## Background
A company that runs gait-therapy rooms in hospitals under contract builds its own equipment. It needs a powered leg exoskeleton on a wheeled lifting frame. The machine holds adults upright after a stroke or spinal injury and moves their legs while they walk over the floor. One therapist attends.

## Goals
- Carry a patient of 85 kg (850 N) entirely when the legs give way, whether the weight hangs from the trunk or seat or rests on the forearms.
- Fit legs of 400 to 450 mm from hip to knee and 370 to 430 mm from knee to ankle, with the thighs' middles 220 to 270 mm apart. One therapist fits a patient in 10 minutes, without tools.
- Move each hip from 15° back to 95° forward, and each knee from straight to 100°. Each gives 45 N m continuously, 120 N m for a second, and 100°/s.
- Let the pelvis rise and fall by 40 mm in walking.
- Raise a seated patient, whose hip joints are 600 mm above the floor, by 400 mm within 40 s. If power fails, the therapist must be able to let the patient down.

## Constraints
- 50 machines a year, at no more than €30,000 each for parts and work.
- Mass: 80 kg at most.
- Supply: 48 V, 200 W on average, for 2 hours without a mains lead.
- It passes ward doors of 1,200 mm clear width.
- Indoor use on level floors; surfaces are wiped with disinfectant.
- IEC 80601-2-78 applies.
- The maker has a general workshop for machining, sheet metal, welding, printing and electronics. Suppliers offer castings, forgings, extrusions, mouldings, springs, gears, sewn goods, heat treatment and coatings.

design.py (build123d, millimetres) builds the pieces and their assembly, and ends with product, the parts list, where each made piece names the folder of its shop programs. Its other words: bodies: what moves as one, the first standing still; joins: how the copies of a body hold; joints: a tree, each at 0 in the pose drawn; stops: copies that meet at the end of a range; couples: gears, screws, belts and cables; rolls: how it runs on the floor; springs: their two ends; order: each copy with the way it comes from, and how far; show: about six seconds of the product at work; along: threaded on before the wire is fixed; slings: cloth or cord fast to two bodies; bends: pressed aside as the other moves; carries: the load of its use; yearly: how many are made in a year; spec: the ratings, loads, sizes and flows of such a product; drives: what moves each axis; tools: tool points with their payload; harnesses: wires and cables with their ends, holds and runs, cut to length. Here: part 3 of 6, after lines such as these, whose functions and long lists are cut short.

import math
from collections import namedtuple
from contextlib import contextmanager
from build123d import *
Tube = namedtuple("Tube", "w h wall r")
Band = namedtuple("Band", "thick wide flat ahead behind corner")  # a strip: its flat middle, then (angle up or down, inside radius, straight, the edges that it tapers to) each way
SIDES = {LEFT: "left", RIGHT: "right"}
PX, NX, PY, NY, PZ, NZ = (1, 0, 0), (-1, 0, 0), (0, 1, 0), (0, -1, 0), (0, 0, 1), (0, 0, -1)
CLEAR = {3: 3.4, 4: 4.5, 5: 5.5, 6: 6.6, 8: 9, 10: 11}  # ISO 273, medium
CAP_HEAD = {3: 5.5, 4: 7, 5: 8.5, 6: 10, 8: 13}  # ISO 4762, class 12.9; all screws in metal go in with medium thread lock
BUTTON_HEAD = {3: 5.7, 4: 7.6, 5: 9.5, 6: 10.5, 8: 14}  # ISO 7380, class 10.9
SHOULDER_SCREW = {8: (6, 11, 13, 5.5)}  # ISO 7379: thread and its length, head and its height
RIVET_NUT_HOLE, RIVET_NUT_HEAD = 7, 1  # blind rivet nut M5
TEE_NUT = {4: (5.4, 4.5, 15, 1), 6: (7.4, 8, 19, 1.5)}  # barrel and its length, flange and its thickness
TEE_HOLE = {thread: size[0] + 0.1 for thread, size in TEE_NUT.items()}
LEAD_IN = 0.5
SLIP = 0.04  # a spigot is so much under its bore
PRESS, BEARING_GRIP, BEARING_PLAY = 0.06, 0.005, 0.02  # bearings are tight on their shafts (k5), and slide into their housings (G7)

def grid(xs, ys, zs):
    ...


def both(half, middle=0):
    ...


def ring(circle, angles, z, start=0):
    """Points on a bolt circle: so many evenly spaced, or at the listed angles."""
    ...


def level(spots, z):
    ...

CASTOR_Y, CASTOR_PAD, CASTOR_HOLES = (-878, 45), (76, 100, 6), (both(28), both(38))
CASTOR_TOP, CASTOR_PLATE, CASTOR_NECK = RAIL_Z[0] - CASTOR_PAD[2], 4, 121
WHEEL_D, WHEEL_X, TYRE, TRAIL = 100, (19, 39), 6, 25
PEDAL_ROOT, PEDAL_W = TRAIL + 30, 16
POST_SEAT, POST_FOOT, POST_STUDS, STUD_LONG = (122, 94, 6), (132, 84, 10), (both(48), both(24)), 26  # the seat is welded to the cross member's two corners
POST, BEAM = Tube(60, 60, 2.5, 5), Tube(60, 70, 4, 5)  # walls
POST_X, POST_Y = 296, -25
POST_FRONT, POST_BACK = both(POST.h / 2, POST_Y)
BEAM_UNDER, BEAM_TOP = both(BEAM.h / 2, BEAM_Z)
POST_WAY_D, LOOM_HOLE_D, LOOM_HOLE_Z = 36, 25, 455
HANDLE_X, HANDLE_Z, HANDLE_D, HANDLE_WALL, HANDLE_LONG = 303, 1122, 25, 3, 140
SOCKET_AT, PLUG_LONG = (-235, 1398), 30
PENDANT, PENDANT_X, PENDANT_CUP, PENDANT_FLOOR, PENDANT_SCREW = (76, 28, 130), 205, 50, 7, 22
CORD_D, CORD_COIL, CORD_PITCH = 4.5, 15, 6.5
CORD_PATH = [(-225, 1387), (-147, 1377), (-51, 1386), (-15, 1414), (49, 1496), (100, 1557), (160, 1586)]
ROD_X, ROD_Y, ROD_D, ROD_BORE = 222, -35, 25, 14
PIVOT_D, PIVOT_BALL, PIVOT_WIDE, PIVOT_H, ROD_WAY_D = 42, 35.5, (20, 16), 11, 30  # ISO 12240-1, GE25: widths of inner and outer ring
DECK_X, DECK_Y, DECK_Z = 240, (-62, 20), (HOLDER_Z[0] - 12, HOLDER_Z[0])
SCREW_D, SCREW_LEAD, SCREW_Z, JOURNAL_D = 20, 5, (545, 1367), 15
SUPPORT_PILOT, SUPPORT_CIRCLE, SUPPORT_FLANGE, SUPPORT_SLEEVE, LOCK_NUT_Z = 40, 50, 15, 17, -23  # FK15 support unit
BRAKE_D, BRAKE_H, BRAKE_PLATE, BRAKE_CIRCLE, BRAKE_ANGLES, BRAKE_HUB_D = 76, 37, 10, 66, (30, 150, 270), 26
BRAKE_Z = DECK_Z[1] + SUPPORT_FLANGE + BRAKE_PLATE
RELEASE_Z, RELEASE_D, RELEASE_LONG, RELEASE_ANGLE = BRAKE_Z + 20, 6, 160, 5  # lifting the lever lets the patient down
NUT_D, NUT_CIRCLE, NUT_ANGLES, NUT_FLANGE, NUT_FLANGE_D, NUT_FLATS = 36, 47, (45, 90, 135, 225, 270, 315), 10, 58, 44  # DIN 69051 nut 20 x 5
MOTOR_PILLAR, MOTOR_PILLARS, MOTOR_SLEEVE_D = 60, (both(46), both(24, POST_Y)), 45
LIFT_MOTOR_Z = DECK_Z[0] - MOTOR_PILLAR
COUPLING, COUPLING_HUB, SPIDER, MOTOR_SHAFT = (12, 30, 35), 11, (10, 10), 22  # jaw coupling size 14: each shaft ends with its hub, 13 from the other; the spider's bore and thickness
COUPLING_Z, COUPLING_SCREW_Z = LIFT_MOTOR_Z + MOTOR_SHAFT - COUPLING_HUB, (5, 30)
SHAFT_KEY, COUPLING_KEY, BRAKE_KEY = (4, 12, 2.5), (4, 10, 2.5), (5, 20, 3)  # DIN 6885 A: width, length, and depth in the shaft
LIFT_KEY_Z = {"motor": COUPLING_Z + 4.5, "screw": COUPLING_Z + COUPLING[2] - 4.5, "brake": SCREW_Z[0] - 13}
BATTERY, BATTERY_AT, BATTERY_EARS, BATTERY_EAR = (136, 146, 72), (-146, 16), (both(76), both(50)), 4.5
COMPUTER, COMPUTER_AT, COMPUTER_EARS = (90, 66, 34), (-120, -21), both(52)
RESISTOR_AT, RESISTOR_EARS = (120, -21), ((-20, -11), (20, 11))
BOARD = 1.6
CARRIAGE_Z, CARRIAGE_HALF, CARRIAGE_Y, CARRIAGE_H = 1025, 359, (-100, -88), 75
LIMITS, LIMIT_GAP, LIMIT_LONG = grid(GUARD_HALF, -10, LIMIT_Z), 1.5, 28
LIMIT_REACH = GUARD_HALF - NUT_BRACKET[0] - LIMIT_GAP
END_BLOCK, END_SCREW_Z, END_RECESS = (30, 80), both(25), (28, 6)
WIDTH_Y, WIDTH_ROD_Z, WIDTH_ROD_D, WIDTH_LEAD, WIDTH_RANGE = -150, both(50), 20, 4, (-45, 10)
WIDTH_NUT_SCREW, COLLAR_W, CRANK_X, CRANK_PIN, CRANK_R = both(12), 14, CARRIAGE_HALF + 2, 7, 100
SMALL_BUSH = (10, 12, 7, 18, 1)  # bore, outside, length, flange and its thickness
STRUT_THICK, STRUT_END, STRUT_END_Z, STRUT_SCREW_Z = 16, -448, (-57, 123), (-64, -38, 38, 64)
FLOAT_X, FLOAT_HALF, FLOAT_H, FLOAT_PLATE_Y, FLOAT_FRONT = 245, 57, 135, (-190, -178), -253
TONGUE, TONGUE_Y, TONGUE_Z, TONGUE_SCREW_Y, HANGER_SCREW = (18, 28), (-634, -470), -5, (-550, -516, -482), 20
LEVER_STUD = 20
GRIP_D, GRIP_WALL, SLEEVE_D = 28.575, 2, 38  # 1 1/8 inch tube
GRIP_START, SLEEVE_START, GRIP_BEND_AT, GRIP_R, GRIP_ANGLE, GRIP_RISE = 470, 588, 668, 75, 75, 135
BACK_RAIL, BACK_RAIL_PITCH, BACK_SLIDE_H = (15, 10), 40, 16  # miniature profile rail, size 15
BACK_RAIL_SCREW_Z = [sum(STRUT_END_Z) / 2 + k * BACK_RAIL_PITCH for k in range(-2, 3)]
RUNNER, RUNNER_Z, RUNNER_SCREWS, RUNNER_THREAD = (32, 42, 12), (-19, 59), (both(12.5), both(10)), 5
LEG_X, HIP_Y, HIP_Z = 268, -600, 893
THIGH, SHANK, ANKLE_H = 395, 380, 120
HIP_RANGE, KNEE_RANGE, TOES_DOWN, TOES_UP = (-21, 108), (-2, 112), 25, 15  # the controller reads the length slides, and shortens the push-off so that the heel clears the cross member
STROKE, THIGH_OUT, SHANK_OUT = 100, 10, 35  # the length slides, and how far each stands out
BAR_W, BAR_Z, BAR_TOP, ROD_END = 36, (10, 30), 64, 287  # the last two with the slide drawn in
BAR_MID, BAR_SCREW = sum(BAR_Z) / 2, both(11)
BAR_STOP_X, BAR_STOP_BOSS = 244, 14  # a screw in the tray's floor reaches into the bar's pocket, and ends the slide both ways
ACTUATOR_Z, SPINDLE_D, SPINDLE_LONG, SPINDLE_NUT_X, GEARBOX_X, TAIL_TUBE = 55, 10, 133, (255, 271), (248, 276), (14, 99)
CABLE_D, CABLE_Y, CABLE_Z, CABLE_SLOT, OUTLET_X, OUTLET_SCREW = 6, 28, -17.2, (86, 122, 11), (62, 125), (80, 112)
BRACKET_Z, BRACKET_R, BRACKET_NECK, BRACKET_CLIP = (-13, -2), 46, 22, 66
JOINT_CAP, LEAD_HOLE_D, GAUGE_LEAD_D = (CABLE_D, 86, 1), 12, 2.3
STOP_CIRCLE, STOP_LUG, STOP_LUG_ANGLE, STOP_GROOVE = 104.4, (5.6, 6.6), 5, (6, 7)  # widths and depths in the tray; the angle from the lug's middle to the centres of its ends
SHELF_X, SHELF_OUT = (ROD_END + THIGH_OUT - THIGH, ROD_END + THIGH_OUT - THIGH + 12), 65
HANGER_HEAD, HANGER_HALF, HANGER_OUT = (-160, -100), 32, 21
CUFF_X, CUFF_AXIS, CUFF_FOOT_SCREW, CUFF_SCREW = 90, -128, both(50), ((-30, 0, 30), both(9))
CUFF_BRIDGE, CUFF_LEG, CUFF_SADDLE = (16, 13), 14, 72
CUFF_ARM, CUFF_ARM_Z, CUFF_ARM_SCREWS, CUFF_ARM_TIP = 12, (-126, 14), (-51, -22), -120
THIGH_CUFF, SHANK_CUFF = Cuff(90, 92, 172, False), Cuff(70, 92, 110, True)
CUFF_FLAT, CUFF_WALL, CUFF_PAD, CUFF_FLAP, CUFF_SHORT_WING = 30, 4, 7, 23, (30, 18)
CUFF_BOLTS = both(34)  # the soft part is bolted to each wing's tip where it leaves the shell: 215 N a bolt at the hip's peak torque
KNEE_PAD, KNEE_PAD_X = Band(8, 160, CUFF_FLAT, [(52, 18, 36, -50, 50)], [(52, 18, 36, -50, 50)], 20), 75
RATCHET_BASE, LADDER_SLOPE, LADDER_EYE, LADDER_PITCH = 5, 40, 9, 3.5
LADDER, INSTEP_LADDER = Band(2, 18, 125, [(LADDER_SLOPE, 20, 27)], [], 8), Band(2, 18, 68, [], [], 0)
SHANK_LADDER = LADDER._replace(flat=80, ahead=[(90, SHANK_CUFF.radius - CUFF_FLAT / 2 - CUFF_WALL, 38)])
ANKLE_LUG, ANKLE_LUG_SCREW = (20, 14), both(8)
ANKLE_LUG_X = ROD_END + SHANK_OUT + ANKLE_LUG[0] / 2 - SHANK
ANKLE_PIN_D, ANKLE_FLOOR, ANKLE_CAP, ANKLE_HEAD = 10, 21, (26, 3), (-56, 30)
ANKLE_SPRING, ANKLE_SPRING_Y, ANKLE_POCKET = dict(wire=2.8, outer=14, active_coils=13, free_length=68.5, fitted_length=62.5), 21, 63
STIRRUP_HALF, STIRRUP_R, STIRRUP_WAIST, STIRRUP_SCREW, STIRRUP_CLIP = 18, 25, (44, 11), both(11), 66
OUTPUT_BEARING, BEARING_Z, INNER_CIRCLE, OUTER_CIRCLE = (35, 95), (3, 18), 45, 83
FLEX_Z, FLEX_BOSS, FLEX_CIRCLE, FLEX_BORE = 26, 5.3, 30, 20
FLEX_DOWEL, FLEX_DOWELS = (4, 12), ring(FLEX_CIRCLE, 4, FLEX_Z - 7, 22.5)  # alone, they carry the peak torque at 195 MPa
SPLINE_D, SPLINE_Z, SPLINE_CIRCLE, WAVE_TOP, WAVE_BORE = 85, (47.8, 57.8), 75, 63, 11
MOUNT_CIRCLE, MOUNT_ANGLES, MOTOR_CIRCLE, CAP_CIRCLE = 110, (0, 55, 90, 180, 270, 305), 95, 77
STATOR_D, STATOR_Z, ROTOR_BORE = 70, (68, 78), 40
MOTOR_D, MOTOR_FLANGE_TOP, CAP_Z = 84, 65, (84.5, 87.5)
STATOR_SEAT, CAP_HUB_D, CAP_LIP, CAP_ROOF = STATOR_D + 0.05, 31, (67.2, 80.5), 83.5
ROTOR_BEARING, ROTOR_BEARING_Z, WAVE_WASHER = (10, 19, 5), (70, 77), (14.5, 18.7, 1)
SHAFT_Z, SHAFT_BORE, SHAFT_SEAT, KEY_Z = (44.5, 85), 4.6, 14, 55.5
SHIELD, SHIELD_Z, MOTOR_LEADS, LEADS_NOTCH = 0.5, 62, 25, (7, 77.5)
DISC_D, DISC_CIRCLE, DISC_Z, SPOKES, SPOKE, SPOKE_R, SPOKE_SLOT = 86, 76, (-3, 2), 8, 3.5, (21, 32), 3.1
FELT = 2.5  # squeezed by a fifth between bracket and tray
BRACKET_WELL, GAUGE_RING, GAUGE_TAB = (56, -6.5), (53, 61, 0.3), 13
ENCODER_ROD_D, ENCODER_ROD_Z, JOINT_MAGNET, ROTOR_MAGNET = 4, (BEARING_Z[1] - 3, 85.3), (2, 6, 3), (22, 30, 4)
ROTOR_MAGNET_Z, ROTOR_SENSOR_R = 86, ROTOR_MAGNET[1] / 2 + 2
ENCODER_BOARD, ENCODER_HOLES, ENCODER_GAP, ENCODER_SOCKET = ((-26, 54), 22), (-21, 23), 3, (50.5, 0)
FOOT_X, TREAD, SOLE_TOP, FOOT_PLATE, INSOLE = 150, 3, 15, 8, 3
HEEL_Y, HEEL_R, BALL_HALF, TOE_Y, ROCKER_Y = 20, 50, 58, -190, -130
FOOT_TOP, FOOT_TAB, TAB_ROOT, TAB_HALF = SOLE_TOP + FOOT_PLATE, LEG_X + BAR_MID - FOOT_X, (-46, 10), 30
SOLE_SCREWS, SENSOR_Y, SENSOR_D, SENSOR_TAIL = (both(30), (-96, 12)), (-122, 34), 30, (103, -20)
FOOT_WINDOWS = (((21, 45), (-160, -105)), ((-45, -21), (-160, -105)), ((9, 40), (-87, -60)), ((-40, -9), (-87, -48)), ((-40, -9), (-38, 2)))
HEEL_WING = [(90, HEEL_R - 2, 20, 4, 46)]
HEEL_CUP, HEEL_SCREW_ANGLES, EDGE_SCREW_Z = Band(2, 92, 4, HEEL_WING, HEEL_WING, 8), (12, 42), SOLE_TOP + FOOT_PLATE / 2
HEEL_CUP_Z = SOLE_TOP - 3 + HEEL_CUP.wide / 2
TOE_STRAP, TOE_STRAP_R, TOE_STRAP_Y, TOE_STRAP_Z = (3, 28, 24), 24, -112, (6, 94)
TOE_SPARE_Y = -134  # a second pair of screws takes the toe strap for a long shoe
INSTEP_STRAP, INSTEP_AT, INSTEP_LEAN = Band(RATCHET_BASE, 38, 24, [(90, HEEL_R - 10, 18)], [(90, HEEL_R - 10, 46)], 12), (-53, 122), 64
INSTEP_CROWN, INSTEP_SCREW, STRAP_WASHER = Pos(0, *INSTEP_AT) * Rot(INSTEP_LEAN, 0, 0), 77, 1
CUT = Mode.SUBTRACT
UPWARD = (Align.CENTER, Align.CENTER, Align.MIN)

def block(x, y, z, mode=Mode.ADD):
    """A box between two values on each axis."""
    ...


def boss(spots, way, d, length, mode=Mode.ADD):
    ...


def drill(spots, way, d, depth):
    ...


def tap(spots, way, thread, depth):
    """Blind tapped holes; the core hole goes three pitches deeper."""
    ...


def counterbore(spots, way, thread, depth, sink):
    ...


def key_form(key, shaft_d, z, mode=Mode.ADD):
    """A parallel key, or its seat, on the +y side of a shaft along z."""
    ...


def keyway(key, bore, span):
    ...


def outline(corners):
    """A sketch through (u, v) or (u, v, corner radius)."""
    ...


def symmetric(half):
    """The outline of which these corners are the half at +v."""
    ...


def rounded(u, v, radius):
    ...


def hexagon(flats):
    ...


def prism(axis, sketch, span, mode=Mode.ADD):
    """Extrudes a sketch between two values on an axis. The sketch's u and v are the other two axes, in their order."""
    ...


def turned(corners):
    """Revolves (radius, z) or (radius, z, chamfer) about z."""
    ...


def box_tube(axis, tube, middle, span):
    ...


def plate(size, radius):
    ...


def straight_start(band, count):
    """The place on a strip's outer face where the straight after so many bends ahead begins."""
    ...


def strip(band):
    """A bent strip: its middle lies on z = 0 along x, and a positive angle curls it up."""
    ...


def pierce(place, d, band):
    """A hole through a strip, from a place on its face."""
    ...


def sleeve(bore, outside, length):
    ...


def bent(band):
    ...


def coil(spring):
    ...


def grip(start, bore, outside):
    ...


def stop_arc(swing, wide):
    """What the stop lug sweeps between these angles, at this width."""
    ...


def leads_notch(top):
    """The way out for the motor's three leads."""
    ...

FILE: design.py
def make_motor_cap():
    """Its lip centres it in the stator's seat, with 0.02 of play."""
    (under, top), seat, spigot, well = CAP_Z, (ROTOR_BEARING[1] + BEARING_PLAY) / 2, (STATOR_SEAT - 0.02) / 2, ROTOR_MAGNET[1] / 2 + 0.5
    (low, high), hub, (bore, lip) = ROTOR_BEARING_Z, CAP_HUB_D / 2, CAP_LIP
    rib = (low + ROTOR_BEARING[2], high - WAVE_WASHER[2])
    with BuildPart() as cap:
        turned([(seat, low, 0.3), (hub, low, LEAD_IN), (hub, CAP_ROOF), (bore / 2, CAP_ROOF), (bore / 2, lip), (spigot, lip, 0.3), (spigot, under), (MOTOR_D / 2, under), (MOTOR_D / 2, top, LEAD_IN),
                (well, top, 0.3), (well, ROTOR_MAGNET_Z - 0.5), (seat, ROTOR_MAGNET_Z - 0.5, LEAD_IN), (seat, rib[1]), (seat - 1, rib[1]), (seat - 1, rib[0]), (seat, rib[0])])
        leads_notch(CAP_ROOF)
        drill(ring(CAP_CIRCLE, 4, top, 45), NZ, CLEAR[3], 3)
        drill(grid(ENCODER_HOLES, 0, top), NZ, 3, 4)
    return cap.part


def make_grease_shield():
    return sleeve(27, SPLINE_D - 1, SHIELD)


def make_rotor_shaft():
    (low, top), stem, seat, journal, groove = SHAFT_Z, (WAVE_BORE - 0.02) / 2, (SHAFT_SEAT + PRESS) / 2, (ROTOR_BEARING[0] + BEARING_GRIP) / 2, SPLINE_Z[0]
    with BuildPart() as shaft:
        turned([(SHAFT_BORE / 2, low), (stem, low, LEAD_IN), (stem, groove - 1.15), (4.5, groove - 1.15), (4.5, groove), (stem, groove),  # groove for a DIN 6799 clip 9
                (stem, WAVE_TOP), (seat, WAVE_TOP), (seat, STATOR_Z[0], 0.3), (6.2, STATOR_Z[0]), (6.2, ROTOR_BEARING_Z[0]), (journal, ROTOR_BEARING_Z[0]), (journal, top, LEAD_IN), (SHAFT_BORE / 2, top)])
        key_form(SHAFT_KEY, WAVE_BORE, KEY_Z, CUT)
    return shaft.part


def make_rotor_hub():
    low, shoulder, top, seat = WAVE_TOP + 0.5, STATOR_Z[0] - 2, STATOR_Z[1] + 2, (ROTOR_BORE - SLIP) / 2
    with BuildPart() as hub:
        turned([(SHAFT_SEAT / 2, low, 0.3), (seat + 2, low, 0.3), (seat + 2, shoulder), (seat, shoulder), (seat, top, LEAD_IN), (seat - 2.5, top), (seat - 2.5, STATOR_Z[0]), (SHAFT_SEAT / 2, STATOR_Z[0])])
    return hub.part


def make_output_hub():
    seat, spigot, pilot, face, rod = BEARING_Z[1], (OUTPUT_BEARING[0] - SLIP) / 2, (FLEX_BORE - SLIP) / 2, FLEX_Z - 1, (ENCODER_ROD_D + 0.05) / 2
    with BuildPart() as hub:
        turned([(rod, seat - 3), (spigot, seat - 3, 0.3), (spigot, seat), (29, seat), (29, face, LEAD_IN), (18.2, face), (18.2, FLEX_Z), (pilot, FLEX_Z), (pilot, FLEX_Z + 3, LEAD_IN), (rod, FLEX_Z + 3)])
        counterbore(ring(INNER_CIRCLE, 8, face, 22.5), NZ, 4, face - seat, 4.2)
        drill(ring(FLEX_CIRCLE, 8, FLEX_Z), NZ, 4, 11)
        drill(FLEX_DOWELS, PZ, *FLEX_DOWEL)
    return hub.part


def make_clamp_ring():
    with BuildPart() as part:
        Cylinder(20, 2, align=UPWARD)
        Hole(FLEX_BORE / 2)
        drill(ring(FLEX_CIRCLE, 8, 0), PZ, CLEAR[4], 2)
    return part.part


def make_spring_disc(stock=0):
    """The joint's torque sensor: eight hardened spokes carry the leg, and the gauges on them give 0.3 mV/V at 50 N m. Stock is left on the two pilots for grinding."""
    (low, high), seat, spigot, rim = DISC_Z, BEARING_Z[0], (OUTPUT_BEARING[0] - SLIP) / 2 + stock, (DISC_D - SLIP) / 2 + stock
    beside, pitch = (SPOKE + SPOKE_SLOT) / 2, 360 / SPOKES
    start = math.degrees(math.asin(beside / SPOKE_R[1]))
    with BuildSketch() as window:
        SlotArc(Edge.make_circle(SPOKE_R[1], start_angle=start, end_angle=pitch - start), SPOKE_SLOT)
        reach = SPOKE_R[1] * math.cos(math.radians(start))
        with Locations(Pos((SPOKE_R[0] + reach) / 2, beside), Rot(0, 0, pitch) * Pos((SPOKE_R[0] + reach) / 2, -beside)):
            SlotCenterToCenter(reach - SPOKE_R[0], SPOKE_SLOT)
    with BuildPart() as disc:
        turned([(12, low + 1), (31, low + 1), (31, low), (rim, low, 0.3 + stock), (rim, high, 0.3 + stock), (28, high), (28, seat), (spigot, seat), (spigot, seat + 3, LEAD_IN + stock), (12, seat + 3)])
        for k in range(SPOKES):
            prism("z", Rot(0, 0, pitch * k) * window.sketch, (low, seat), CUT)
        drill(ring(INNER_CIRCLE, 8, seat, 22.5), NZ, CLEAR[4], seat - low)
        drill(ring(DISC_CIRCLE, 8, high), NZ, 5, high - low)
    return disc.part


def make_felt_ring():
    return sleeve(DISC_D, 2 * BRACKET_R, FELT)


def make_encoder_rod():
    (low, top), r, spigot = ENCODER_ROD_Z, ENCODER_ROD_D / 2, (JOINT_MAGNET[0] - SLIP) / 2
    with BuildPart() as rod:  # drawn bar, h9
        turned([(0, low), (r, low), (r, top), (spigot, top), (spigot, top + JOINT_MAGNET[2] - 0.5), (0, top + JOINT_MAGNET[2] - 0.5)])
    return rod.part


def make_encoder_board():
    with BuildPart() as board:
        prism("z", rounded(ENCODER_BOARD[0], both(ENCODER_BOARD[1]), 3), (0, BOARD))
        drill(grid(ENCODER_HOLES, 0, 0), PZ, 3.2, BOARD)
    return board.part


# ---- Between the links

def drive_seat():
    """The face that takes a drive's spring disc, the stop lug, the gauges' lead and a cable clip."""
    inner, outer = BRACKET_Z
    drill([(0, 0, outer)], NZ, DISC_D, outer - DISC_Z[0])
    drill([(0, 0, outer)], NZ, BRACKET_WELL[0], outer - BRACKET_WELL[1])
    drill([(0, 0, inner)], PZ, LEAD_HOLE_D, outer - inner)
    counterbore(ring(DISC_CIRCLE, 8, inner), PZ, 5, outer - inner, 5)
    prism("z", stop_arc((0, 0), STOP_LUG[0]), (outer, STOP_LUG[1]))
    drill([(-BRACKET_CLIP, 0, inner)], PZ, 4, outer - inner)


def make_joint_cap():
    return sleeve(*JOINT_CAP)


def bracket_outline(upper):
    """A disc round the joint, and the neck that rises from it through the given half outline."""
    with BuildSketch() as sketch:
        add(symmetric([(0, BRACKET_NECK), *upper]))
        Circle(BRACKET_R)
        fillet([v for v in sketch.vertices() if abs(abs(v.Y) - BRACKET_NECK) < 0.01 and v.X > -BRACKET_R], 7)
    return sketch.sketch


def make_hip_hanger():
    (top, chin), (inner, outer), slot = HANGER_HEAD, BRACKET_Z, HIP_Z - CARRIAGE_Z - TONGUE_Z
    with BuildPart() as hanger:
        prism("z", bracket_outline([(chin + 12, BRACKET_NECK, 10), (chin - 2, HANGER_HALF, 10), (top, HANGER_HALF, 8)]), (inner, HANGER_OUT))
        block((chin, BRACKET_R), both(BRACKET_R), (8, HANGER_OUT), CUT)
        block((chin + 12, BRACKET_R), both(BRACKET_R), (outer, HANGER_OUT), CUT)
        block(both(TONGUE[1] / 2, slot), both(HANGER_HALF), (inner, inner + TONGUE[0]), CUT)
        tap(grid(slot, both(HANGER_SCREW), inner + TONGUE[0]), PZ, 6, 9.6)
        drive_seat()
    return hanger.part


def make_knee_bracket():
    (top, under), (inner, outer), root = SHELF_X, BRACKET_Z, SHELF_X[1] + 10
    with BuildPart() as bracket:
        prism("z", bracket_outline([(root, BRACKET_NECK)]), BRACKET_Z)
        prism("y", outline([(root, inner), (root, outer), (under, outer, 8.5), (under, SHELF_OUT), (top, SHELF_OUT), (top, inner, 10)]), both(BRACKET_NECK))
        counterbore(grid(under, BAR_SCREW, BAR_MID) + [(under, 0, ACTUATOR_Z)], NX, 6, under - top, 6.2)
        for side in SIDES:
            drill([(under - 3.5, 0, ACTUATOR_Z)], (0, side, 0), 3, BRACKET_NECK)  # set screws lock the rod's screw
        drive_seat()
    return bracket.part


def bar_pockets(top):
    """Two in each face of a slide bar; the stop screw runs in the lower."""
    start, end = BAR_STOP_X - 3 - STROKE - BAR_TOP, BAR_STOP_X + 3 - BAR_TOP
    for side in SIDES:
        for span in ((10, start - 8), (start, end)):
            prism("z", rounded([top + x for x in span], both(10), 7), (side * 3, side * (BAR_MID - BAR_Z[0])), CUT)


def make_thigh_bar():
    """Its origin is the middle of its lower end."""
    with BuildPart() as bar:
        block((BAR_TOP - ROD_END, 0), both(BAR_W / 2), both(BAR_MID - BAR_Z[0]))
        bar_pockets(BAR_TOP - ROD_END)
        tap(grid(0, BAR_SCREW, 0), NX, 6, 16)
    return bar.part


def make_shank_bar():
    """Its origin lies on the ankle axis, and +y is the rear. The two corners of its end are the ankle's stops."""
    half, thick, top, (neck, back) = BAR_W / 2, BAR_MID - BAR_Z[0], BAR_TOP + SHANK_OUT - SHANK, ANKLE_HEAD
    rear, front = (round((ANKLE_FLOOR - y * math.sin(math.radians(a))) / math.cos(math.radians(a)), 2) for y, a in ((back, TOES_DOWN), (half, TOES_UP)))
    with BuildPart() as bar:
        prism("z", outline([(top, -half), (front, -half), (front, 1), (rear, 10, 7), (rear, back), (neck + 12, back, 8), (neck, half, 7), (top, half)]), both(thick))
        bar_pockets(top)
        drill([(0, 0, thick)], NZ, SMALL_BUSH[1], 2 * thick)
        drill(grid(ANKLE_LUG_X, ANKLE_LUG_SCREW, thick), NZ, CLEAR[5], 2 * thick)
        drill([(ANKLE_FLOOR, ANKLE_SPRING_Y, 0)], NX, ANKLE_SPRING["outer"] + 0.5, ANKLE_POCKET)
    return bar.part


def make_ankle_spring():
    return coil(ANKLE_SPRING)


def make_ankle_lug():
    long, half = ANKLE_LUG
    with BuildPart() as lug:
        prism("x", outline([(-half, BAR_Z[1]), (half, BAR_Z[1]), (half, ACTUATOR_Z + 9, 9), (-half, ACTUATOR_Z + 9, 9)]), both(long / 2))
        counterbore([(long / 2, 0, ACTUATOR_Z)], NX, 6, long, 6.2)
        tap(grid(0, ANKLE_LUG_SCREW, BAR_Z[1]), PZ, 5, 11.5)
    return lug.part


def make_stirrup():
    """Its origin lies on the ankle axis, and x runs down."""
    foot, (waist, thick), slot = ANKLE_H - FOOT_TOP, STIRRUP_WAIST, BAR_MID - BAR_Z[0] + SMALL_BUSH[4] + 0.1
    with BuildPart() as stirrup:
        prism("z", outline([(-STIRRUP_R, -STIRRUP_R, 22), (waist - 10, -STIRRUP_R - 4, 40), (foot, -21), (foot, 21), (waist - 10, STIRRUP_R + 4, 40), (-STIRRUP_R, STIRRUP_R, 22)]), both(STIRRUP_HALF))
        for side in SIDES:
            block((waist, foot), both(40), (side * thick, side * STIRRUP_HALF), CUT)
        block((-STIRRUP_R, ANKLE_FLOOR), both(40), both(slot), CUT)
        drill([(0, 0, STIRRUP_HALF)], NZ, ANKLE_PIN_D, 2 * STIRRUP_HALF)
        drill([(STIRRUP_CLIP, 0, thick)], NZ, 4, 2 * thick)
        tap(grid(foot, STIRRUP_SCREW, 0), NX, 8, 19)
    return stirrup.part


def make_ankle_pin():
    r, (cap, thick) = (ANKLE_PIN_D - SLIP) / 2, ANKLE_CAP
    with BuildPart() as pin:
        turned([(0, 0.2 - STIRRUP_HALF), (r, 0.2 - STIRRUP_HALF, LEAD_IN), (r, STIRRUP_HALF), (cap / 2, STIRRUP_HALF), (cap / 2, STIRRUP_HALF + thick, 1), (0, STIRRUP_HALF + thick)])
        tap([(0, 0, 0.2 - STIRRUP_HALF)], PZ, 5, 11)
    return pin.part


def make_ankle_cap():
    return sleeve(CLEAR[5], *ANKLE_CAP)


# ---- Cuffs: a cuff's x points to the rear, and its z from the link to the leg

def cuff_bands(cuff):
    """Shell and pad. Ahead is the way round the back of the leg, where the pad goes on to the inner side, and on the thigh to a flap."""
    shell, pad = cuff.radius - CUFF_FLAT / 2 - CUFF_WALL, cuff.radius - CUFF_FLAT / 2 - CUFF_WALL - CUFF_PAD
    wings = [[(90, shell, CUFF_FLAT)], [(CUFF_SHORT_WING[0], shell, CUFF_SHORT_WING[1])]][::-1 if cuff.stiff_front else 1]
    quarter, flap = (90, pad, CUFF_FLAT), [] if cuff.stiff_front else [(90 - LADDER_SLOPE, pad, CUFF_FLAP)]
    return Band(CUFF_WALL, cuff.high - 2, CUFF_FLAT, *wings, 16), Band(CUFF_PAD, cuff.high + 6, CUFF_FLAT, [quarter, quarter, *flap], [quarter], 12)


def ladder_eye(band):
    """The place of a ladder strap's hole, on its underside."""
    return straight_start(band, 1) * Pos((band.ahead[0][2] if band.ahead else band.flat / 2) - LADDER_EYE, 0, band.thick) * Rot(180, 0, 0)


def ladder_seat(ratchet, slope, band=LADDER):
    """Where the eye of a ladder strap that runs through this ratchet comes down on a sloping face."""
    eye = ratchet * Pos(0, 0, RATCHET_BASE + band.thick) * Rot(180, 0, 0) * ladder_eye(band)
    way, normal = Plane(ratchet).x_dir, Plane(slope).z_dir
    return Pos(way * ((slope.position - eye.position).dot(normal) / way.dot(normal))) * eye


def cuff_closure(cuff):
    """The places of the ratchet and of the ladder strap's eye, counted from the pad."""
    front = cuff.radius - (0 if cuff.stiff_front else CUFF_WALL)
    ratchet = Plane((-front, 0, cuff.radius - CUFF_WALL), x_dir=PZ, z_dir=NX).location
    pad = cuff_bands(cuff)[1]
    return ratchet, ladder_seat(ratchet, straight_start(pad, len(pad.ahead)), SHANK_LADDER if cuff.stiff_front else LADDER)


def cuff_wings(cuff):
    """Where the wings that hold the pad run straight; the shank's front wing holds the ratchet itself."""
    shell = cuff_bands(cuff)[0]
    rear, front = straight_start(shell, 1), Rot(0, 0, 180) * straight_start(shell._replace(ahead=shell.behind), 1)
    return [rear] if cuff.stiff_front else [rear, front]


def cuff_shell(cuff):
    """Turned over, it serves the other leg."""
    with BuildPart() as shell:
        strip(cuff_bands(cuff)[0])
        drill(grid(*CUFF_SCREW[::-1], 0), PZ, CLEAR[5], CUFF_WALL)
        for wing in cuff_wings(cuff):
            with Locations(wing):
                drill(grid(0, CUFF_BOLTS, 0), PZ, TEE_HOLE[6], 2 * CUFF_WALL)
        if cuff.stiff_front:
            drill([(-cuff.radius, 0, cuff.radius)], PX, CLEAR[4], CUFF_WALL)
            drill(grid(-cuff.radius, both(cuff.middle - CUFF_X), CUFF_AXIS + cuff.radius - CUFF_ARM_TIP), PX, CLEAR[5], CUFF_WALL)
    return shell.part


def cuff_pad(cuff):
    band, (ratchet, eye) = cuff_bands(cuff)[1], cuff_closure(cuff)
    with BuildPart() as pad:
        strip(band)
        pierce(eye, TEE_HOLE[4], band)
        for wing in cuff_wings(cuff):
            with Locations(Pos(0, 0, -CUFF_WALL) * wing):
                drill(grid(0, CUFF_BOLTS, 0), PZ, TEE_HOLE[6], 2 * CUFF_PAD)
        if not cuff.stiff_front:
            pierce(ratchet, TEE_HOLE[4], band)
    return pad.part


def cuff_bracket(cuff):
    """A bridge over the cable outlet, and a saddle under the middle of the shell's height."""
    (long, deep), reach, middle = CUFF_BRIDGE, CUFF_AXIS + cuff.radius, cuff.middle - CUFF_X
    inner, outer = both(CUFF_LEG / 2, CUFF_FOOT_SCREW[1])
    (start, end), half = both(CUFF_SADDLE / 2, middle), CUFF_FLAT / 2
    head = [(start, half, 1), (-long / 2, half, 6.5)] if start < -long / 2 else []
    with BuildPart() as bracket:
        prism("z", symmetric([*head, (-long / 2, outer, 2), (long / 2, outer, 2), (long / 2, half, 8), (end, half, 4)]), (reach, 0))
        block(both(end), both(inner), (reach + deep, 0), CUT)
        tap(grid(0, CUFF_FOOT_SCREW, 0), NZ, 5, 13.5)
        drill(grid([middle + x for x in CUFF_SCREW[0]], CUFF_SCREW[1], reach), PZ, 5, deep)
        if cuff.stiff_front:
            for side in SIDES:
                drill(grid(0, side * outer, CUFF_ARM_SCREWS[1]), (0, -side, 0), 5, CUFF_LEG)
                tap(grid(0, side * outer, CUFF_ARM_SCREWS[0]), (0, -side, 0), 5, 11.5)
    return bracket.part


def make_shank_cuff_arm():
    """It props the shell's front wing from the bracket. Its x points forward, and its y outward."""
    foot, wing, (tip, tail) = CUFF_FOOT_SCREW[1] + CUFF_LEG / 2, SHANK_CUFF.radius, CUFF_ARM_Z
    with BuildPart() as arm:
        prism("z", outline([(foot, CUFF_AXIS + wing), (wing, CUFF_AXIS + wing, 6), (wing, tip), (wing + CUFF_ARM, tip, 3), (wing + CUFF_ARM, tail, 3), (wing, tail, 2), (wing, -2, 4), (foot, -2)]), both(CUFF_ARM / 2))
        drill(grid(wing + CUFF_ARM, CUFF_ARM_SCREWS, 0), NX, CLEAR[5], wing)
        drill([(wing, CUFF_ARM_TIP, 0)], PX, 5, CUFF_ARM)
    return arm.part


def make_thigh_cuff_bracket():
    return cuff_bracket(THIGH_CUFF)


def make_shank_cuff_bracket():
    return cuff_bracket(SHANK_CUFF)


def make_thigh_cuff_shell():
    return cuff_shell(THIGH_CUFF)


def make_shank_cuff_shell():
    return cuff_shell(SHANK_CUFF)


def make_thigh_cuff_pad():
    return cuff_pad(THIGH_CUFF)


def make_shank_cuff_pad():
    return cuff_pad(SHANK_CUFF)


def make_knee_pad():
    return bent(KNEE_PAD)

# ---- Feet

def foot_outline(less=0):
    half = [(HEEL_R - less, HEEL_Y + HEEL_R - less, HEEL_R - 2 - less), (HEEL_R - less, -62, 40), (BALL_HALF - less, -90, 40), (BALL_HALF - less, TOE_Y + less, 52 - less)]
    return outline(half + [(-x, y, r) for x, y, r in half[::-1]])


def edge_screws(side):
    """The places of the heel cup's two screws and the toe strap's one, on the foot plate's edge."""
    bend = HEEL_WING[0][1]
    ways = [Vector(side * x, y) for x, y, _ in ring(2, HEEL_SCREW_ANGLES, 0)]
    heel = [Plane(Vector(side * (HEEL_R - bend), HEEL_Y + HEEL_R - bend, EDGE_SCREW_Z) + way * bend, z_dir=way) for way in ways]
    return heel, Plane((side * BALL_HALF, TOE_STRAP_Y, EDGE_SCREW_Z), z_dir=(side, 0, 0))


def make_sole():
    with BuildPart() as sole:
        prism("z", foot_outline(), (TREAD, SOLE_TOP))
        prism("x", outline([(ROCKER_Y, TREAD), (TOE_Y, SOLE_TOP - 3), (TOE_Y, TREAD)]), both(BALL_HALF), CUT)
        for half, y in ((50, (-128, -101)), (43, (-91, -61)), (43, (-57, -27)), (43, (-23, 7)), (36, (17, 44))):
            prism("z", rounded(both(half), y, 5), (TREAD + 3, SOLE_TOP), CUT)
        drill(grid(*SOLE_SCREWS, SOLE_TOP), NZ, 2.2, 10)
    return sole.part


def make_tread():
    with BuildPart() as tread:
        prism("z", foot_outline(), (0, TREAD))
        block(both(BALL_HALF), (TOE_Y, ROCKER_Y), (0, TREAD), CUT)
    return tread.part


def make_foot_plate():
    """Turned over, it serves the right foot. With the whole patient on one foot in the air, its tab takes 260 MPa."""
    end, half, (front, rear) = FOOT_TAB + STIRRUP_WAIST[1], both(FOOT_PLATE / 2), TAB_ROOT
    with BuildSketch() as shape:
        add(foot_outline())
        add(outline([(0, front), (HEEL_R + 20, front, 40), (end - 30, -TAB_HALF, 40), (end, -TAB_HALF, 6), (end, TAB_HALF, 6), (end - 30, TAB_HALF, 40), (HEEL_R + 20, rear, 40), (0, rear)]))
        fillet([v for v in shape.vertices() if abs(v.X - HEEL_R) < 0.01 and round(v.Y) in TAB_ROOT], 6)
    with BuildPart() as part:
        prism("z", shape.sketch, half)
        drill(grid(FOOT_TAB, STIRRUP_SCREW, half[1]), NZ, CLEAR[8], FOOT_PLATE)
        drill(grid(*SOLE_SCREWS, half[1]), NZ, 3.2, FOOT_PLATE)
        for side in SIDES:
            heel, toe = edge_screws(side)
            for seat in (*heel, toe):
                tap([seat.origin - (0, 0, EDGE_SCREW_Z)], -seat.z_dir, 4, 11.5)
            drill([(side * BALL_HALF, TOE_SPARE_Y, 0)], (-side, 0, 0), 4, BALL_HALF - FOOT_WINDOWS[0][0][1])
        for x, y in FOOT_WINDOWS:
            prism("z", rounded(x, y, 8), half, CUT)
    return part.part


def sensor_track(more, span, mode=Mode.ADD):
    block(both(4 + more), (SENSOR_Y[0] + SENSOR_D / 2 - 4 * more, SENSOR_Y[1] - SENSOR_D / 2 + 4 * more), span, mode)
    block((0, SENSOR_TAIL[0]), both(4 + more, SENSOR_TAIL[1]), span, mode)


def make_insole():
    with BuildPart() as insole:
        prism("z", foot_outline(1), both(INSOLE / 2))
        drill(grid(0, SENSOR_Y, INSOLE / 2), NZ, SENSOR_D + 1, INSOLE)
        sensor_track(0.5, both(INSOLE / 2), CUT)
        drill(grid(*SOLE_SCREWS, INSOLE / 2), NZ, 7, INSOLE)
    return insole.part


HEEL_CUP_PLACE = Plane((0, HEEL_Y + HEEL_R + HEEL_CUP.thick, HEEL_CUP_Z), x_dir=PX, z_dir=NY).location


def instep_seat(side):
    """On the heel cup's outside; its x points up the strap."""
    return INSTEP_CROWN * Plane((side * (HEEL_R + HEEL_CUP.thick), 0, -INSTEP_SCREW), x_dir=PZ, z_dir=(side, 0, 0)).location


def make_heel_cup():
    with BuildPart() as cup:
        strip(HEEL_CUP)
        for side in SIDES:
            pierce(HEEL_CUP_PLACE.inverse() * instep_seat(side), TEE_HOLE[4], HEEL_CUP)
            for seat in edge_screws(side)[0]:
                pierce(HEEL_CUP_PLACE.inverse() * seat.location, CLEAR[4], HEEL_CUP)
    return cup.part


def toe_band():
    """Ahead, on the outer side, it slopes to take the ladder strap."""
    (thick, _, crown), high, slope = TOE_STRAP, TOE_STRAP_Z[1] - TOE_STRAP_Z[0], math.radians(LADDER_SLOPE)
    bend, arch = TOE_STRAP_R + thick, BALL_HALF - crown / 2
    ramp = (arch + thick - bend) / math.cos(slope)
    return Band(*TOE_STRAP, [(LADDER_SLOPE, TOE_STRAP_R, ramp), (90 - LADDER_SLOPE, TOE_STRAP_R, high - bend - ramp * math.sin(slope))], [(90, arch, high - arch - thick)], 10)


TOE_RATCHET = Pos(-4, 0, 0) * Rot(180, 0, 0)
TOE_EYE, INSTEP_EYE = ladder_seat(TOE_RATCHET, straight_start(toe_band(), 1)), straight_start(INSTEP_STRAP, 1) * Pos(8, 0, 0) * Rot(0, 180, 0)


def make_toe_strap():
    with BuildPart() as strap:  # two tongues of webbing that overlap under the ladder strap; drawn as one
        strip(toe_band())
        drill([(2 * BALL_HALF, 0, TOE_STRAP_Z[1] - EDGE_SCREW_Z)], NX, CLEAR[4], 4 * BALL_HALF)
        pierce(TOE_RATCHET, CLEAR[4], toe_band())
        pierce(TOE_EYE, TEE_HOLE[4], toe_band())
    return strap.part


def make_instep_strap():
    with BuildPart() as strap:
        strip(INSTEP_STRAP)
        drill([(0, 0, INSTEP_SCREW)], NX, TEE_HOLE[4], BALL_HALF)
        pierce(INSTEP_EYE, TEE_HOLE[4], INSTEP_STRAP)
    return strap.part


# ---- Bought parts

def make_cap_screw(thread, length):
    with BuildPart() as screw:  # without its thread and its tip's chamfer
        turned([(0, -length), (thread / 2, -length), (thread / 2, 0), (CAP_HEAD[thread] / 2, 0), (CAP_HEAD[thread] / 2, thread, 0.1 * thread), (0, thread)])
        prism("z", hexagon(0.8 * thread), (0.45 * thread, thread), CUT)
    return screw.part


def make_button_screw(thread, length):
    head, high = BUTTON_HEAD[thread] / 2, 0.55 * thread
    with BuildPart() as screw:  # without its thread and its tip's chamfer
        turned([(0, -length), (thread / 2, -length), (thread / 2, 0), (head, 0), (head, 0.15 * high), (0.9 * head, 0.4 * high), (0.5 * head, high), (0, high)])
        prism("z", hexagon(0.6 * thread), (0.4 * high, high), CUT)
    return screw.part


def make_set_screw(thread, length):
    with BuildPart() as screw:
        turned([(0, -length), (thread / 2, -length, 0.1 * thread), (thread / 2, 0), (0, 0)])
        prism("z", hexagon(thread / 2), (-thread / 2, 0), CUT)
    return screw.part


def make_shoulder_screw(d, length):
    thread, tip, head, high = SHOULDER_SCREW[d]
    with BuildPart() as screw:
        turned([(0, -length - tip), (thread / 2, -length - tip, 0.1 * thread), (thread / 2, -length), (d / 2 - 0.02, -length), (d / 2 - 0.02, 0), (head / 2, 0), (head / 2, high, 0.5), (0, high)])
        prism("z", hexagon(d / 2), (0.4 * high, high), CUT)
    return screw.part


def make_tapping_screw(thread, length):
    with BuildPart() as screw:
        turned([(0, -length), (0.3, -length), (thread / 2, 2.3 - length), (thread / 2, 0), (2.75, 0), (2.75, 2.4, 1), (0, 2.4)])
        for x, y in ((1.4, 0.3), (0.3, 1.4)):
            block(both(x), both(y), (1.1, 2.4), CUT)
    return screw.part


def make_stud():
    with BuildPart() as stud:
        boss([(0, 0, 0)], NZ, 10, STUD_LONG)
    return stud.part


def make_dome_nut():
    with BuildPart() as nut:
        prism("z", hexagon(16), (0, 8))
        boss([(0, 0, 8)], PZ, 15.2, 12)
        fillet(nut.edges().group_by(Axis.Z)[-1], 7.4)
        drill([(0, 0, 0)], PZ, 10, 12)
    return nut.part


def make_clinch_nut():
    with BuildPart() as nut:
        turned([(2, -0.9), (2.7, -0.9), (2.7, 0), (3.95, 0), (3.95, 2), (2, 2)])
    return nut.part


def make_rivet_nut():
    with BuildPart() as nut:  # at its set length, without the folded collar
        turned([(2.5, -12.3), (RIVET_NUT_HOLE / 2, -12.3, 0.3), (RIVET_NUT_HOLE / 2, 0), (5, 0), (5, RIVET_NUT_HEAD), (2.8, RIVET_NUT_HEAD), (2.8, -6.8), (2.5, -6.8)])
    return nut.part


def make_tee_nut(thread):
    barrel, length, flange, thick = TEE_NUT[thread]
    with BuildPart() as nut:
        turned([(thread / 2, -length), (barrel / 2, -length, 0.2), (barrel / 2, 0), (flange / 2, 0), (flange / 2, thick, 0.5), (thread / 2, thick)])
    return nut.part


def make_threaded_insert():
    with BuildPart() as insert:
        turned([(1.5, -4), (2, -4), (2, 0), (1.5, 0)])
    return insert.part


def make_flanged_bush(bore, outside, length, flange, thick):
    """The flange stands on z = 0."""
    with BuildPart() as bush:  # sold oversize for an H7 bore; drawn as pressed in
        turned([(bore / 2 + 0.03, thick - length), (outside / 2, thick - length, 0.3), (outside / 2, 0), (flange / 2, 0), (flange / 2, thick), (bore / 2 + 0.03, thick)])
    return bush.part


CLIP_WALL, CLIP_REACH = 1.2, 6


def make_cable_clip(cable):
    """Its screw stands on the origin; the cable runs along x, on the +y side."""
    centre = (-5, cable / 2 + CLIP_REACH, cable / 2 + CLIP_WALL)
    with BuildPart() as clip:
        prism("z", outline([(-5, -5, 4), (5, -5, 4), (5, centre[1]), (-5, centre[1])]), (0, 2 * CLIP_WALL))
        boss([centre], PX, cable + 2 * CLIP_WALL - 0.02, 10)
        drill([centre], PX, cable, 10)
        drill([(0, 0, 0)], PZ, CLEAR[4], 2 * CLIP_WALL)
    return clip.part


GLAND_THREAD, GLAND_NOSE = 7, 18


def make_cable_gland(thread, cable):
    with BuildPart() as gland:
        turned([(0, -GLAND_THREAD), (thread / 2, -GLAND_THREAD), (thread / 2, 8), (thread / 2 + 1, 8), (thread / 2 + 1, GLAND_NOSE, 2.5), (0, GLAND_NOSE)])
        for span in ((0, 4), (7, 14)):
            prism("z", hexagon(thread + 3), span)
        drill([(0, 0, GLAND_NOSE)], NZ, cable, GLAND_NOSE + GLAND_THREAD)
    return gland.part


def make_grommet(panel):
    hole = LOOM_HOLE_D / 2
    with BuildPart() as grommet:
        turned([(9.5, -2), (hole + 2, -2, 1), (hole + 2, 0), (hole, 0), (hole, panel), (hole + 1.5, panel), (hole + 1.5, panel + 2, 1), (9.5, panel + 2)])
    return grommet.part


def make_lead_bush():
    with BuildPart() as bush:
        turned([(GAUGE_LEAD_D / 2, -3), (CABLE_D / 2, -3, LEAD_IN), (CABLE_D / 2, 0), (4.5, 0), (4.5, 1), (2.2, 3), (GAUGE_LEAD_D / 2, 3)])
    return bush.part


def make_post_plug():
    with BuildPart() as plug:
        plate((POST.w, POST.h, 5), POST.r)
        fillet(plug.edges().group_by(Axis.Z)[-1], 3)
        box_tube("z", Tube(POST.w - 2 * POST.wall, POST.h - 2 * POST.wall, 2, 3), (0, 0), (-12, 0))
    return plug.part


def make_castor_plate():
    under = CASTOR_TOP - CASTOR_PLATE
    with BuildPart() as part:
        prism("z", rounded(both(36), both(47), 8), (under, CASTOR_TOP))
        turned([(0, 100), (10, 100), (10, 104), (7, 104), (7, CASTOR_NECK), (24, CASTOR_NECK, 2), (24, under), (0, under)])
        drill(grid(*CASTOR_HOLES, under), PZ, CLEAR[6], CASTOR_PLATE)
    return part.part


def make_castor_fork():
    half, axle = WHEEL_X[0] - 0.3, WHEEL_D / 2
    with BuildPart() as fork:
        prism("x", outline([(-24, CASTOR_NECK - 0.1, 3), (-28, 28, 20), (PEDAL_ROOT, 22, 20), (PEDAL_ROOT, 92, 10), (24, 104, 4), (24, CASTOR_NECK - 0.1, 3)]), both(half))
        turned([(0, 96), (17, 96), (25, 106), (25, CASTOR_NECK - 0.1, 1), (0, CASTOR_NECK - 0.1)])
        drill([(0, 0, 99.9)], PZ, 20.2, 4.2)
        drill([(0, 0, 104)], PZ, 14.1, 20)
        drill([(-half, TRAIL, axle)], PX, 10.1, 2 * half)
        drill([(0, -30, 52)], PY, 22, 8)
        pedal_pivot(both(PEDAL_W), CUT)
    return fork.part


def tyre_bead():
    rim, (inner, outer) = WHEEL_D / 2 - TYRE, both(4, sum(WHEEL_X) / 2)
    return [(rim, inner), (rim - 4, inner), (rim - 4, outer), (rim, outer)]


def pedal_pivot(span, mode):
    prism("x", outline([(PEDAL_ROOT, 76), (PEDAL_ROOT - 4, 76), (PEDAL_ROOT - 4, 73), (PEDAL_ROOT - 10, 73), (PEDAL_ROOT - 10, 84), (PEDAL_ROOT - 4, 84), (PEDAL_ROOT - 4, 81), (PEDAL_ROOT, 81)]), span, mode)


def make_castor_wheels():
    (inner, outer), rim = WHEEL_X, WHEEL_D / 2 - TYRE
    half = [(5, inner), (rim, inner), *tyre_bead(), (rim, outer, 1), (rim - 5, outer), (rim - 6, outer - 1), (14, outer + 2), (0, outer + 2)]
    with BuildPart() as wheels:
        turned([(c[0], -c[1], *c[2:]) for c in half[::-1]] + half)
    return wheels.part


def make_castor_tyre():
    with BuildPart() as tyre:
        revolve(Plane.XZ * outline([(WHEEL_D / 2 - TYRE, WHEEL_X[0]), (WHEEL_D / 2, WHEEL_X[0], 4), (WHEEL_D / 2, WHEEL_X[1] - 1, 4), (WHEEL_D / 2 - TYRE, WHEEL_X[1] - 1), *tyre_bead()[::-1]]), Axis.Z)
    return tyre.part


def make_castor_pedal():
    root = PEDAL_ROOT
    with BuildPart() as pedal:
        prism("x", outline([(root, 70), (root + 40, 56, 3), (root + 42, 66, 3), (root + 14, 80, 8), (root + 8, 112, 3), (root, 112, 3)]), both(PEDAL_W / 2))
        pedal_pivot(both(PEDAL_W / 2), Mode.ADD)
    return pedal.part


def make_pivot_outer_ring():
    with BuildPart() as part:
        Cylinder(PIVOT_D / 2, PIVOT_WIDE[1])
        chamfer(part.edges().filter_by(GeomType.CIRCLE), 0.6)
        Sphere(PIVOT_BALL / 2 + 0.02, mode=CUT)
    return part.part


def make_pivot_inner_ring():
    with BuildPart() as part:
        Sphere(PIVOT_BALL / 2)
        Cylinder(PIVOT_D / 2, PIVOT_WIDE[0], mode=Mode.INTERSECT)
        Hole(ROD_D / 2)
    return part.part


def make_ball_screw():
    (low, top), foot, journal, end = SCREW_Z, COUPLING_Z + COUPLING[2] - COUPLING_HUB, JOURNAL_D / 2, COUPLING[0] / 2
    shoulder = DECK_Z[1] + LOCK_NUT_Z
    with BuildPart() as screw:
        turned([(0, foot), (end, foot, 0.5), (end, shoulder), (journal, shoulder), (journal, low), (SCREW_D / 2, low), (SCREW_D / 2, top),
                (journal + BEARING_GRIP / 2, top), (journal + BEARING_GRIP / 2, top + 11, 0.5), (0, top + 11)])
        key_form(COUPLING_KEY, COUPLING[0], LIFT_KEY_Z["screw"], CUT)
        key_form(BRAKE_KEY, JOURNAL_D, LIFT_KEY_Z["brake"], CUT)
    return screw.part


def make_ball_nut():
    with BuildPart() as nut:
        turned([(SCREW_D / 2 + 0.05, -NUT_FLANGE), (NUT_FLANGE_D / 2, -NUT_FLANGE), (NUT_FLANGE_D / 2, 0), (NUT_D / 2 - 0.02, 0), (NUT_D / 2 - 0.02, 41, 1), (SCREW_D / 2 + 0.05, 41)])
        for side in SIDES:
            block((side * NUT_FLATS / 2, side * 30), both(30), (-NUT_FLANGE, 0), CUT)
        drill(ring(NUT_CIRCLE, NUT_ANGLES, 0), NZ, CLEAR[6], NUT_FLANGE)
    return nut.part


def make_support_housing():
    with BuildPart() as housing:
        plate((50, 50, SUPPORT_FLANGE), 6)
        boss([(0, 0, 0)], NZ, SUPPORT_PILOT - SLIP, 15)
        drill([(0, 0, SUPPORT_FLANGE)], NZ, 22.1, 30)
        drill(ring(SUPPORT_CIRCLE, 4, 0, 45), PZ, CLEAR[5], SUPPORT_FLANGE)
    return housing.part


def make_support_sleeve():
    """The inner rings, spacer and lock nut."""
    with BuildPart() as part:
        turned([(7.5, LOCK_NUT_Z), (13, LOCK_NUT_Z), (13, -15.05), (11, -15.05), (11, SUPPORT_FLANGE + 0.05), (13, SUPPORT_FLANGE + 0.05), (13, SUPPORT_SLEEVE), (7.5, SUPPORT_SLEEVE)])
    return part.part


def make_lift_brake():
    hub = SCREW_Z[0] - BRAKE_Z + 0.1
    with BuildPart() as brake:
        turned([(BRAKE_HUB_D / 2 + 0.05, 0), (BRAKE_D / 2, 0), (BRAKE_D / 2, BRAKE_H, 1), (SCREW_D / 2 + 1, BRAKE_H), (SCREW_D / 2 + 1, hub), (BRAKE_HUB_D / 2 + 0.05, hub)])
        drill(ring(BRAKE_CIRCLE, BRAKE_ANGLES, 0), PZ, CLEAR[4], BRAKE_H)
        for side in SIDES:
            drill([(side * BRAKE_D / 2, 0, RELEASE_Z - BRAKE_Z)], (-side, 0, 0), 4.1, 6.1)
    return brake.part


def make_brake_hub():
    with BuildPart() as hub:
        add(sleeve(JOURNAL_D, BRAKE_HUB_D, SCREW_Z[0] - DECK_Z[1] - SUPPORT_SLEEVE))
        keyway(BRAKE_KEY, JOURNAL_D, (0, BRAKE_H))
    return hub.part


def make_brake_lever():
    """A yoke round the brake's rear half, with a rod; the brake's own springs return it."""
    inner = BRAKE_D / 2 + 1
    with BuildPart() as lever:
        Cylinder(inner + 3, 10)
        Hole(inner)
        block(both(BRAKE_D), (-BRAKE_D, -5), both(5), CUT)
        for side in SIDES:
            boss([(side * (inner + 1), 0, 0)], (-side, 0, 0), 4, 8)
        boss([(0, inner + 1, 0)], PY, RELEASE_D, RELEASE_LONG - inner - 1)
    return lever.part


def make_ball_knob():
    with BuildPart() as knob:
        with Locations((0, 0, 10)):
            Sphere(12.5)
        block(both(10), both(10), (-3, 0), CUT)
        drill([(0, 0, 0)], PZ, RELEASE_D, 11)
    return knob.part


def make_lift_motor():
    with BuildPart() as motor:
        prism("z", rounded(both(54), both(32), 8), (-6, 0))
        prism("z", rounded(both(37), both(36), 14), (-46, -1))
        boss([(14, 30, -26)], PY, 52, 84)
        boss([(0, 0, 0)], PZ, SUPPORT_PILOT - SLIP, 3)
        drill([(0, 0, 3)], NZ, 12.1, 23)
        drill([(0, 0, -19.9)], NZ, 40.2, 10.2)
        drill(grid(MOTOR_PILLARS[0], [y - POST_Y for y in MOTOR_PILLARS[1]], 0), NZ, CLEAR[5], 6)
    return motor.part


def make_lift_motor_shaft():
    with BuildPart() as shaft:
        turned([(0, -30), (20, -30), (20, -20), (6, -20), (6, MOTOR_SHAFT, 0.5), (0, MOTOR_SHAFT)])
        key_form(COUPLING_KEY, COUPLING[0], LIFT_KEY_Z["motor"] - LIFT_MOTOR_Z, CUT)
    return shaft.part


def make_motor_pillar():
    with BuildPart() as pillar:
        prism("z", hexagon(10), (0, MOTOR_PILLAR))
        drill([(0, 0, 0)], PZ, 5, 14)
        drill([(0, 0, MOTOR_PILLAR)], NZ, 5, 14)
    return pillar.part


def make_stop_collar():
    with BuildPart() as collar:
        add(sleeve(WIDTH_ROD_D + 0.03, 32, COLLAR_W))
        drill([(0, 0, COLLAR_W / 2)], PX, 6, 16)
    return collar.part


def coupling_jaws(count, span, mode):
    """Sectors of 30 degrees between the spider's core and the rim."""
    (low, high), core, rim = span, SPIDER[0] / 2 + 3, COUPLING[1] / 2
    for k in range(count):
        revolve(Rot(0, 0, 360 * k / count - 15) * (Plane.XZ * outline([(core, low), (rim, low), (rim, high), (core, high)])), Axis.Z, 30, mode=mode)


def make_lift_coupling():
    """One of its two hubs."""
    with BuildPart() as hub:
        add(sleeve(*COUPLING[:2], COUPLING_HUB))
        coupling_jaws(2, (COUPLING_HUB, (COUPLING[2] + SPIDER[1]) / 2), Mode.ADD)
        keyway(COUPLING_KEY, COUPLING[0], (0, COUPLING_HUB))
        drill([(0, 0, COUPLING_SCREW_Z[0])], NY, 4, COUPLING[1])
    return hub.part


def make_coupling_spider():
    gap = COUPLING[2] - 2 * COUPLING_HUB
    with BuildPart() as spider:
        Cylinder(COUPLING[1] / 2 - 0.1, SPIDER[1])
        Hole(SPIDER[0] / 2)
        coupling_jaws(4, both(gap / 2), CUT)
        boss(ring(24, 4, -gap / 2, 45), PZ, 3, gap)  # pips keep the hubs apart
    return spider.part


def back_rail_section(more):
    """x across, and y out from the strut's face; the waist is where the balls run."""
    half, high = BACK_RAIL[0] / 2 + more, BACK_RAIL[1] + more
    side = [(half, 0), (half, -5.5), (half - 1.2, -7), (half, -8.5), (half, -high)]
    return outline(side + [(-x, y) for x, y in side[::-1]])


def make_back_rail():
    with BuildPart() as rail:
        prism("z", back_rail_section(0), STRUT_END_Z)
        counterbore(grid(0, -BACK_RAIL[1], BACK_RAIL_SCREW_Z), PY, 3, BACK_RAIL[1], 4.5)
    return rail.part


def make_back_runner():
    wide, long, high = RUNNER
    with BuildPart() as runner:
        block(both(wide / 2), (-BACK_SLIDE_H, high - BACK_SLIDE_H), both(long / 2))
        prism("z", back_rail_section(0.04), both(long / 2), CUT)
        drill(grid(RUNNER_SCREWS[0], -BACK_SLIDE_H, RUNNER_SCREWS[1]), PY, 3, RUNNER_THREAD)
    return runner.part


def make_limit_switch():
    """Its nut bears on a sheet from z = 0 down."""
    with BuildPart() as switch:
        boss([(0, 0, -LIMIT_REACH)], PZ, 8, LIMIT_LONG)
        prism("z", hexagon(13), (0, 4))
    return switch.part


def make_width_screw():
    shoulder = CARRIAGE_HALF - END_BLOCK[0] - SMALL_BUSH[4] - 0.1
    with BuildPart() as screw:
        turned([(0, -shoulder - 22), (5, -shoulder - 22, 0.5), (5, -shoulder), (8, -shoulder), (8, shoulder), (5, shoulder), (5, CARRIAGE_HALF + 18, 0.5), (0, CARRIAGE_HALF + 18)])
        drill([(5, 0, CRANK_X + CRANK_PIN)], NX, 3, 10)  # drilled together with the crank
    return screw.part


def make_width_nut():
    front = FLOAT_PLATE_Y[1] - WIDTH_Y
    with BuildPart() as nut:
        block(both(20), (front, 14), both(14))
        drill([(20, 0, 0)], NX, 16.1, 40)
        drill(grid(WIDTH_NUT_SCREW, front, 0), PY, 6, 12)
    return nut.part


def make_crank():
    with BuildPart() as crank:
        turned([(0, 0), (9, 0), (9, 14), (12, 16), (12, 24, 1), (0, 24)])
        prism("z", symmetric([(0, 10), (CRANK_R + 9, 8, 7)]), (17, 23))
        with Locations((CRANK_R, 0, 23)):
            Cone(7, 10, 60, align=UPWARD)
        fillet(crank.edges().group_by(Axis.Z)[-1], 6)
        drill([(0, 0, 0)], PZ, 10, 16)
        drill([(9, 0, CRANK_PIN)], NX, 3, 18)
    return crank.part


def make_clamping_lever():
    with BuildPart() as lever:
        turned([(0, -LEVER_STUD), (3, -LEVER_STUD, 0.6), (3, 0), (5, 0), (7, 6), (7, 18, 2), (0, 18)])
        prism("y", outline([(0, 8), (42, 14, 2), (42, 21, 2), (0, 17)]), both(4.5))
    return lever.part


def make_grip_sleeve():
    return grip(SLEEVE_START, GRIP_D, SLEEVE_D)


def make_handle_grip():
    with BuildPart() as part:
        boss([(0, 0, 22)], PZ, SLEEVE_D, HANDLE_LONG - 16)
        fillet(part.edges().group_by(Axis.Z)[-1], 9)
        drill([(0, 0, 0)], PZ, HANDLE_D, HANDLE_LONG)
    return part.part


def make_stop_button():
    with BuildPart() as button:  # head and body as one
        turned([(0, -10), (8, -10), (8, 0), (10, 0), (10, 5), (6.5, 5), (6.5, 13), (15, 13, 1), (15, 27, 6), (0, 27)])
        prism("z", rounded(both(5.5), both(5.5), 1), (-28, -10))
    return button.part


def make_panel_nut(thread):
    with BuildPart() as nut:
        prism("z", hexagon(thread + 4), (0, 3))
        Hole(thread / 2)
    return nut.part


def make_panel_socket(thread):
    with BuildPart() as socket:
        turned([(0, -10), (thread / 2, -10), (thread / 2, 0), (thread / 2 + 3, 0), (thread / 2 + 3, 2), (thread / 2, 2), (thread / 2, 8), (thread / 2 - 1.5, 8), (thread / 2 - 1.5, 1), (0, 1)])
    return socket.part


def make_pendant_socket():
    """Its flange bears on the inside of the wall, at z = 0."""
    with BuildPart() as socket:
        turned([(0, -6), (6, -6), (6, -2), (8.5, -2), (8.5, 0), (6, 0), (6, BEAM.wall + 10), (4.5, BEAM.wall + 10), (4.5, BEAM.wall + 2), (0, BEAM.wall + 2)])
    return socket.part


def make_pendant_plug():
    with BuildPart() as plug:
        turned([(6, 4), (9, 4), (9, 14), (7.5, 14), (7.5, PLUG_LONG, 3), (0, PLUG_LONG), (0, 10.6), (6, 10.6)])
    return plug.part


def make_pendant():
    with BuildPart() as pendant:
        plate(PENDANT, 7)
        fillet(pendant.edges().group_by(Axis.Z)[-1], 5)
        prism("y", rounded(both(29), (56, 118), 2), both(0.6, PENDANT[1] / 2), CUT)
    return pendant.part


def make_pendant_cord():
    """The coil is a chain of half turns, to either side of its middle line."""
    y, top = POST_FRONT - PLUG_LONG, BEAM_TOP + PENDANT_FLOOR + PENDANT[2] - 10
    middle = Edge.make_spline([Vector(x, y, z) for x, z in CORD_PATH + [(PENDANT_X, top - CORD_COIL / 2)]])
    halves = 2 * round(middle.length / CORD_PITCH) + 1
    sides = [middle @ (k / halves) + (middle % (k / halves)).cross(Vector(NY)) * ((-1) ** k * CORD_COIL / 2) for k in range(1, halves)]
    with BuildPart() as cord:
        with BuildLine() as path:
            turn = TangentArc((SOCKET_AT[0], y, SOCKET_AT[1]), sides[0], tangent=NY)
            for end in sides[1:] + [(PENDANT_X, y, top)]:
                turn = TangentArc(turn @ 1, end, tangent=turn % 1)
            Line(turn @ 1, (PENDANT_X, POST_Y - PENDANT[1] / 2, top))
        with BuildSketch(Plane((SOCKET_AT[0], y, SOCKET_AT[1]), z_dir=NY)):
            RegularPolygon(CORD_D / 2, 8, rotation=10)
        sweep(path=path.wire(), clean=False)
    return cord.part


def make_main_switch():
    with BuildPart() as switch:  # button and body as one
        turned([(0, -18), (11, -18), (11, 0), (13, 0), (13, 2, 1), (9, 2), (8, 5), (0, 5)])
    return switch.part


def make_battery():
    with BuildPart() as battery:
        plate(BATTERY, 6)
        for y in BATTERY_EARS[1]:
            prism("z", rounded(both(BATTERY_EARS[0][1] + 7), both(10, y), 4), (0, BATTERY_EAR))
        drill(grid(*BATTERY_EARS, 0), PZ, CLEAR[4], BATTERY_EAR)
    return battery.part

def make_computer():
    with BuildPart() as computer:
        plate(COMPUTER, 3)
        plate((2 * COMPUTER_EARS[1] + 12, 24, 2), 4)
        for y in range(-24, 25, 8):
            block(both(COMPUTER[0] / 2), both(2, y), (COMPUTER[2] - 6, COMPUTER[2]), CUT)
        drill(grid(COMPUTER_EARS, 0, 0), PZ, CLEAR[4], 2)
    return computer.part


def make_brake_resistor():
    with BuildPart() as resistor:
        block(both(25), both(7.5), (0, 16))
        plate((50, 29, 2), 2)
        drill(level(RESISTOR_EARS, 0), PZ, CLEAR[3], 2)
    return resistor.part
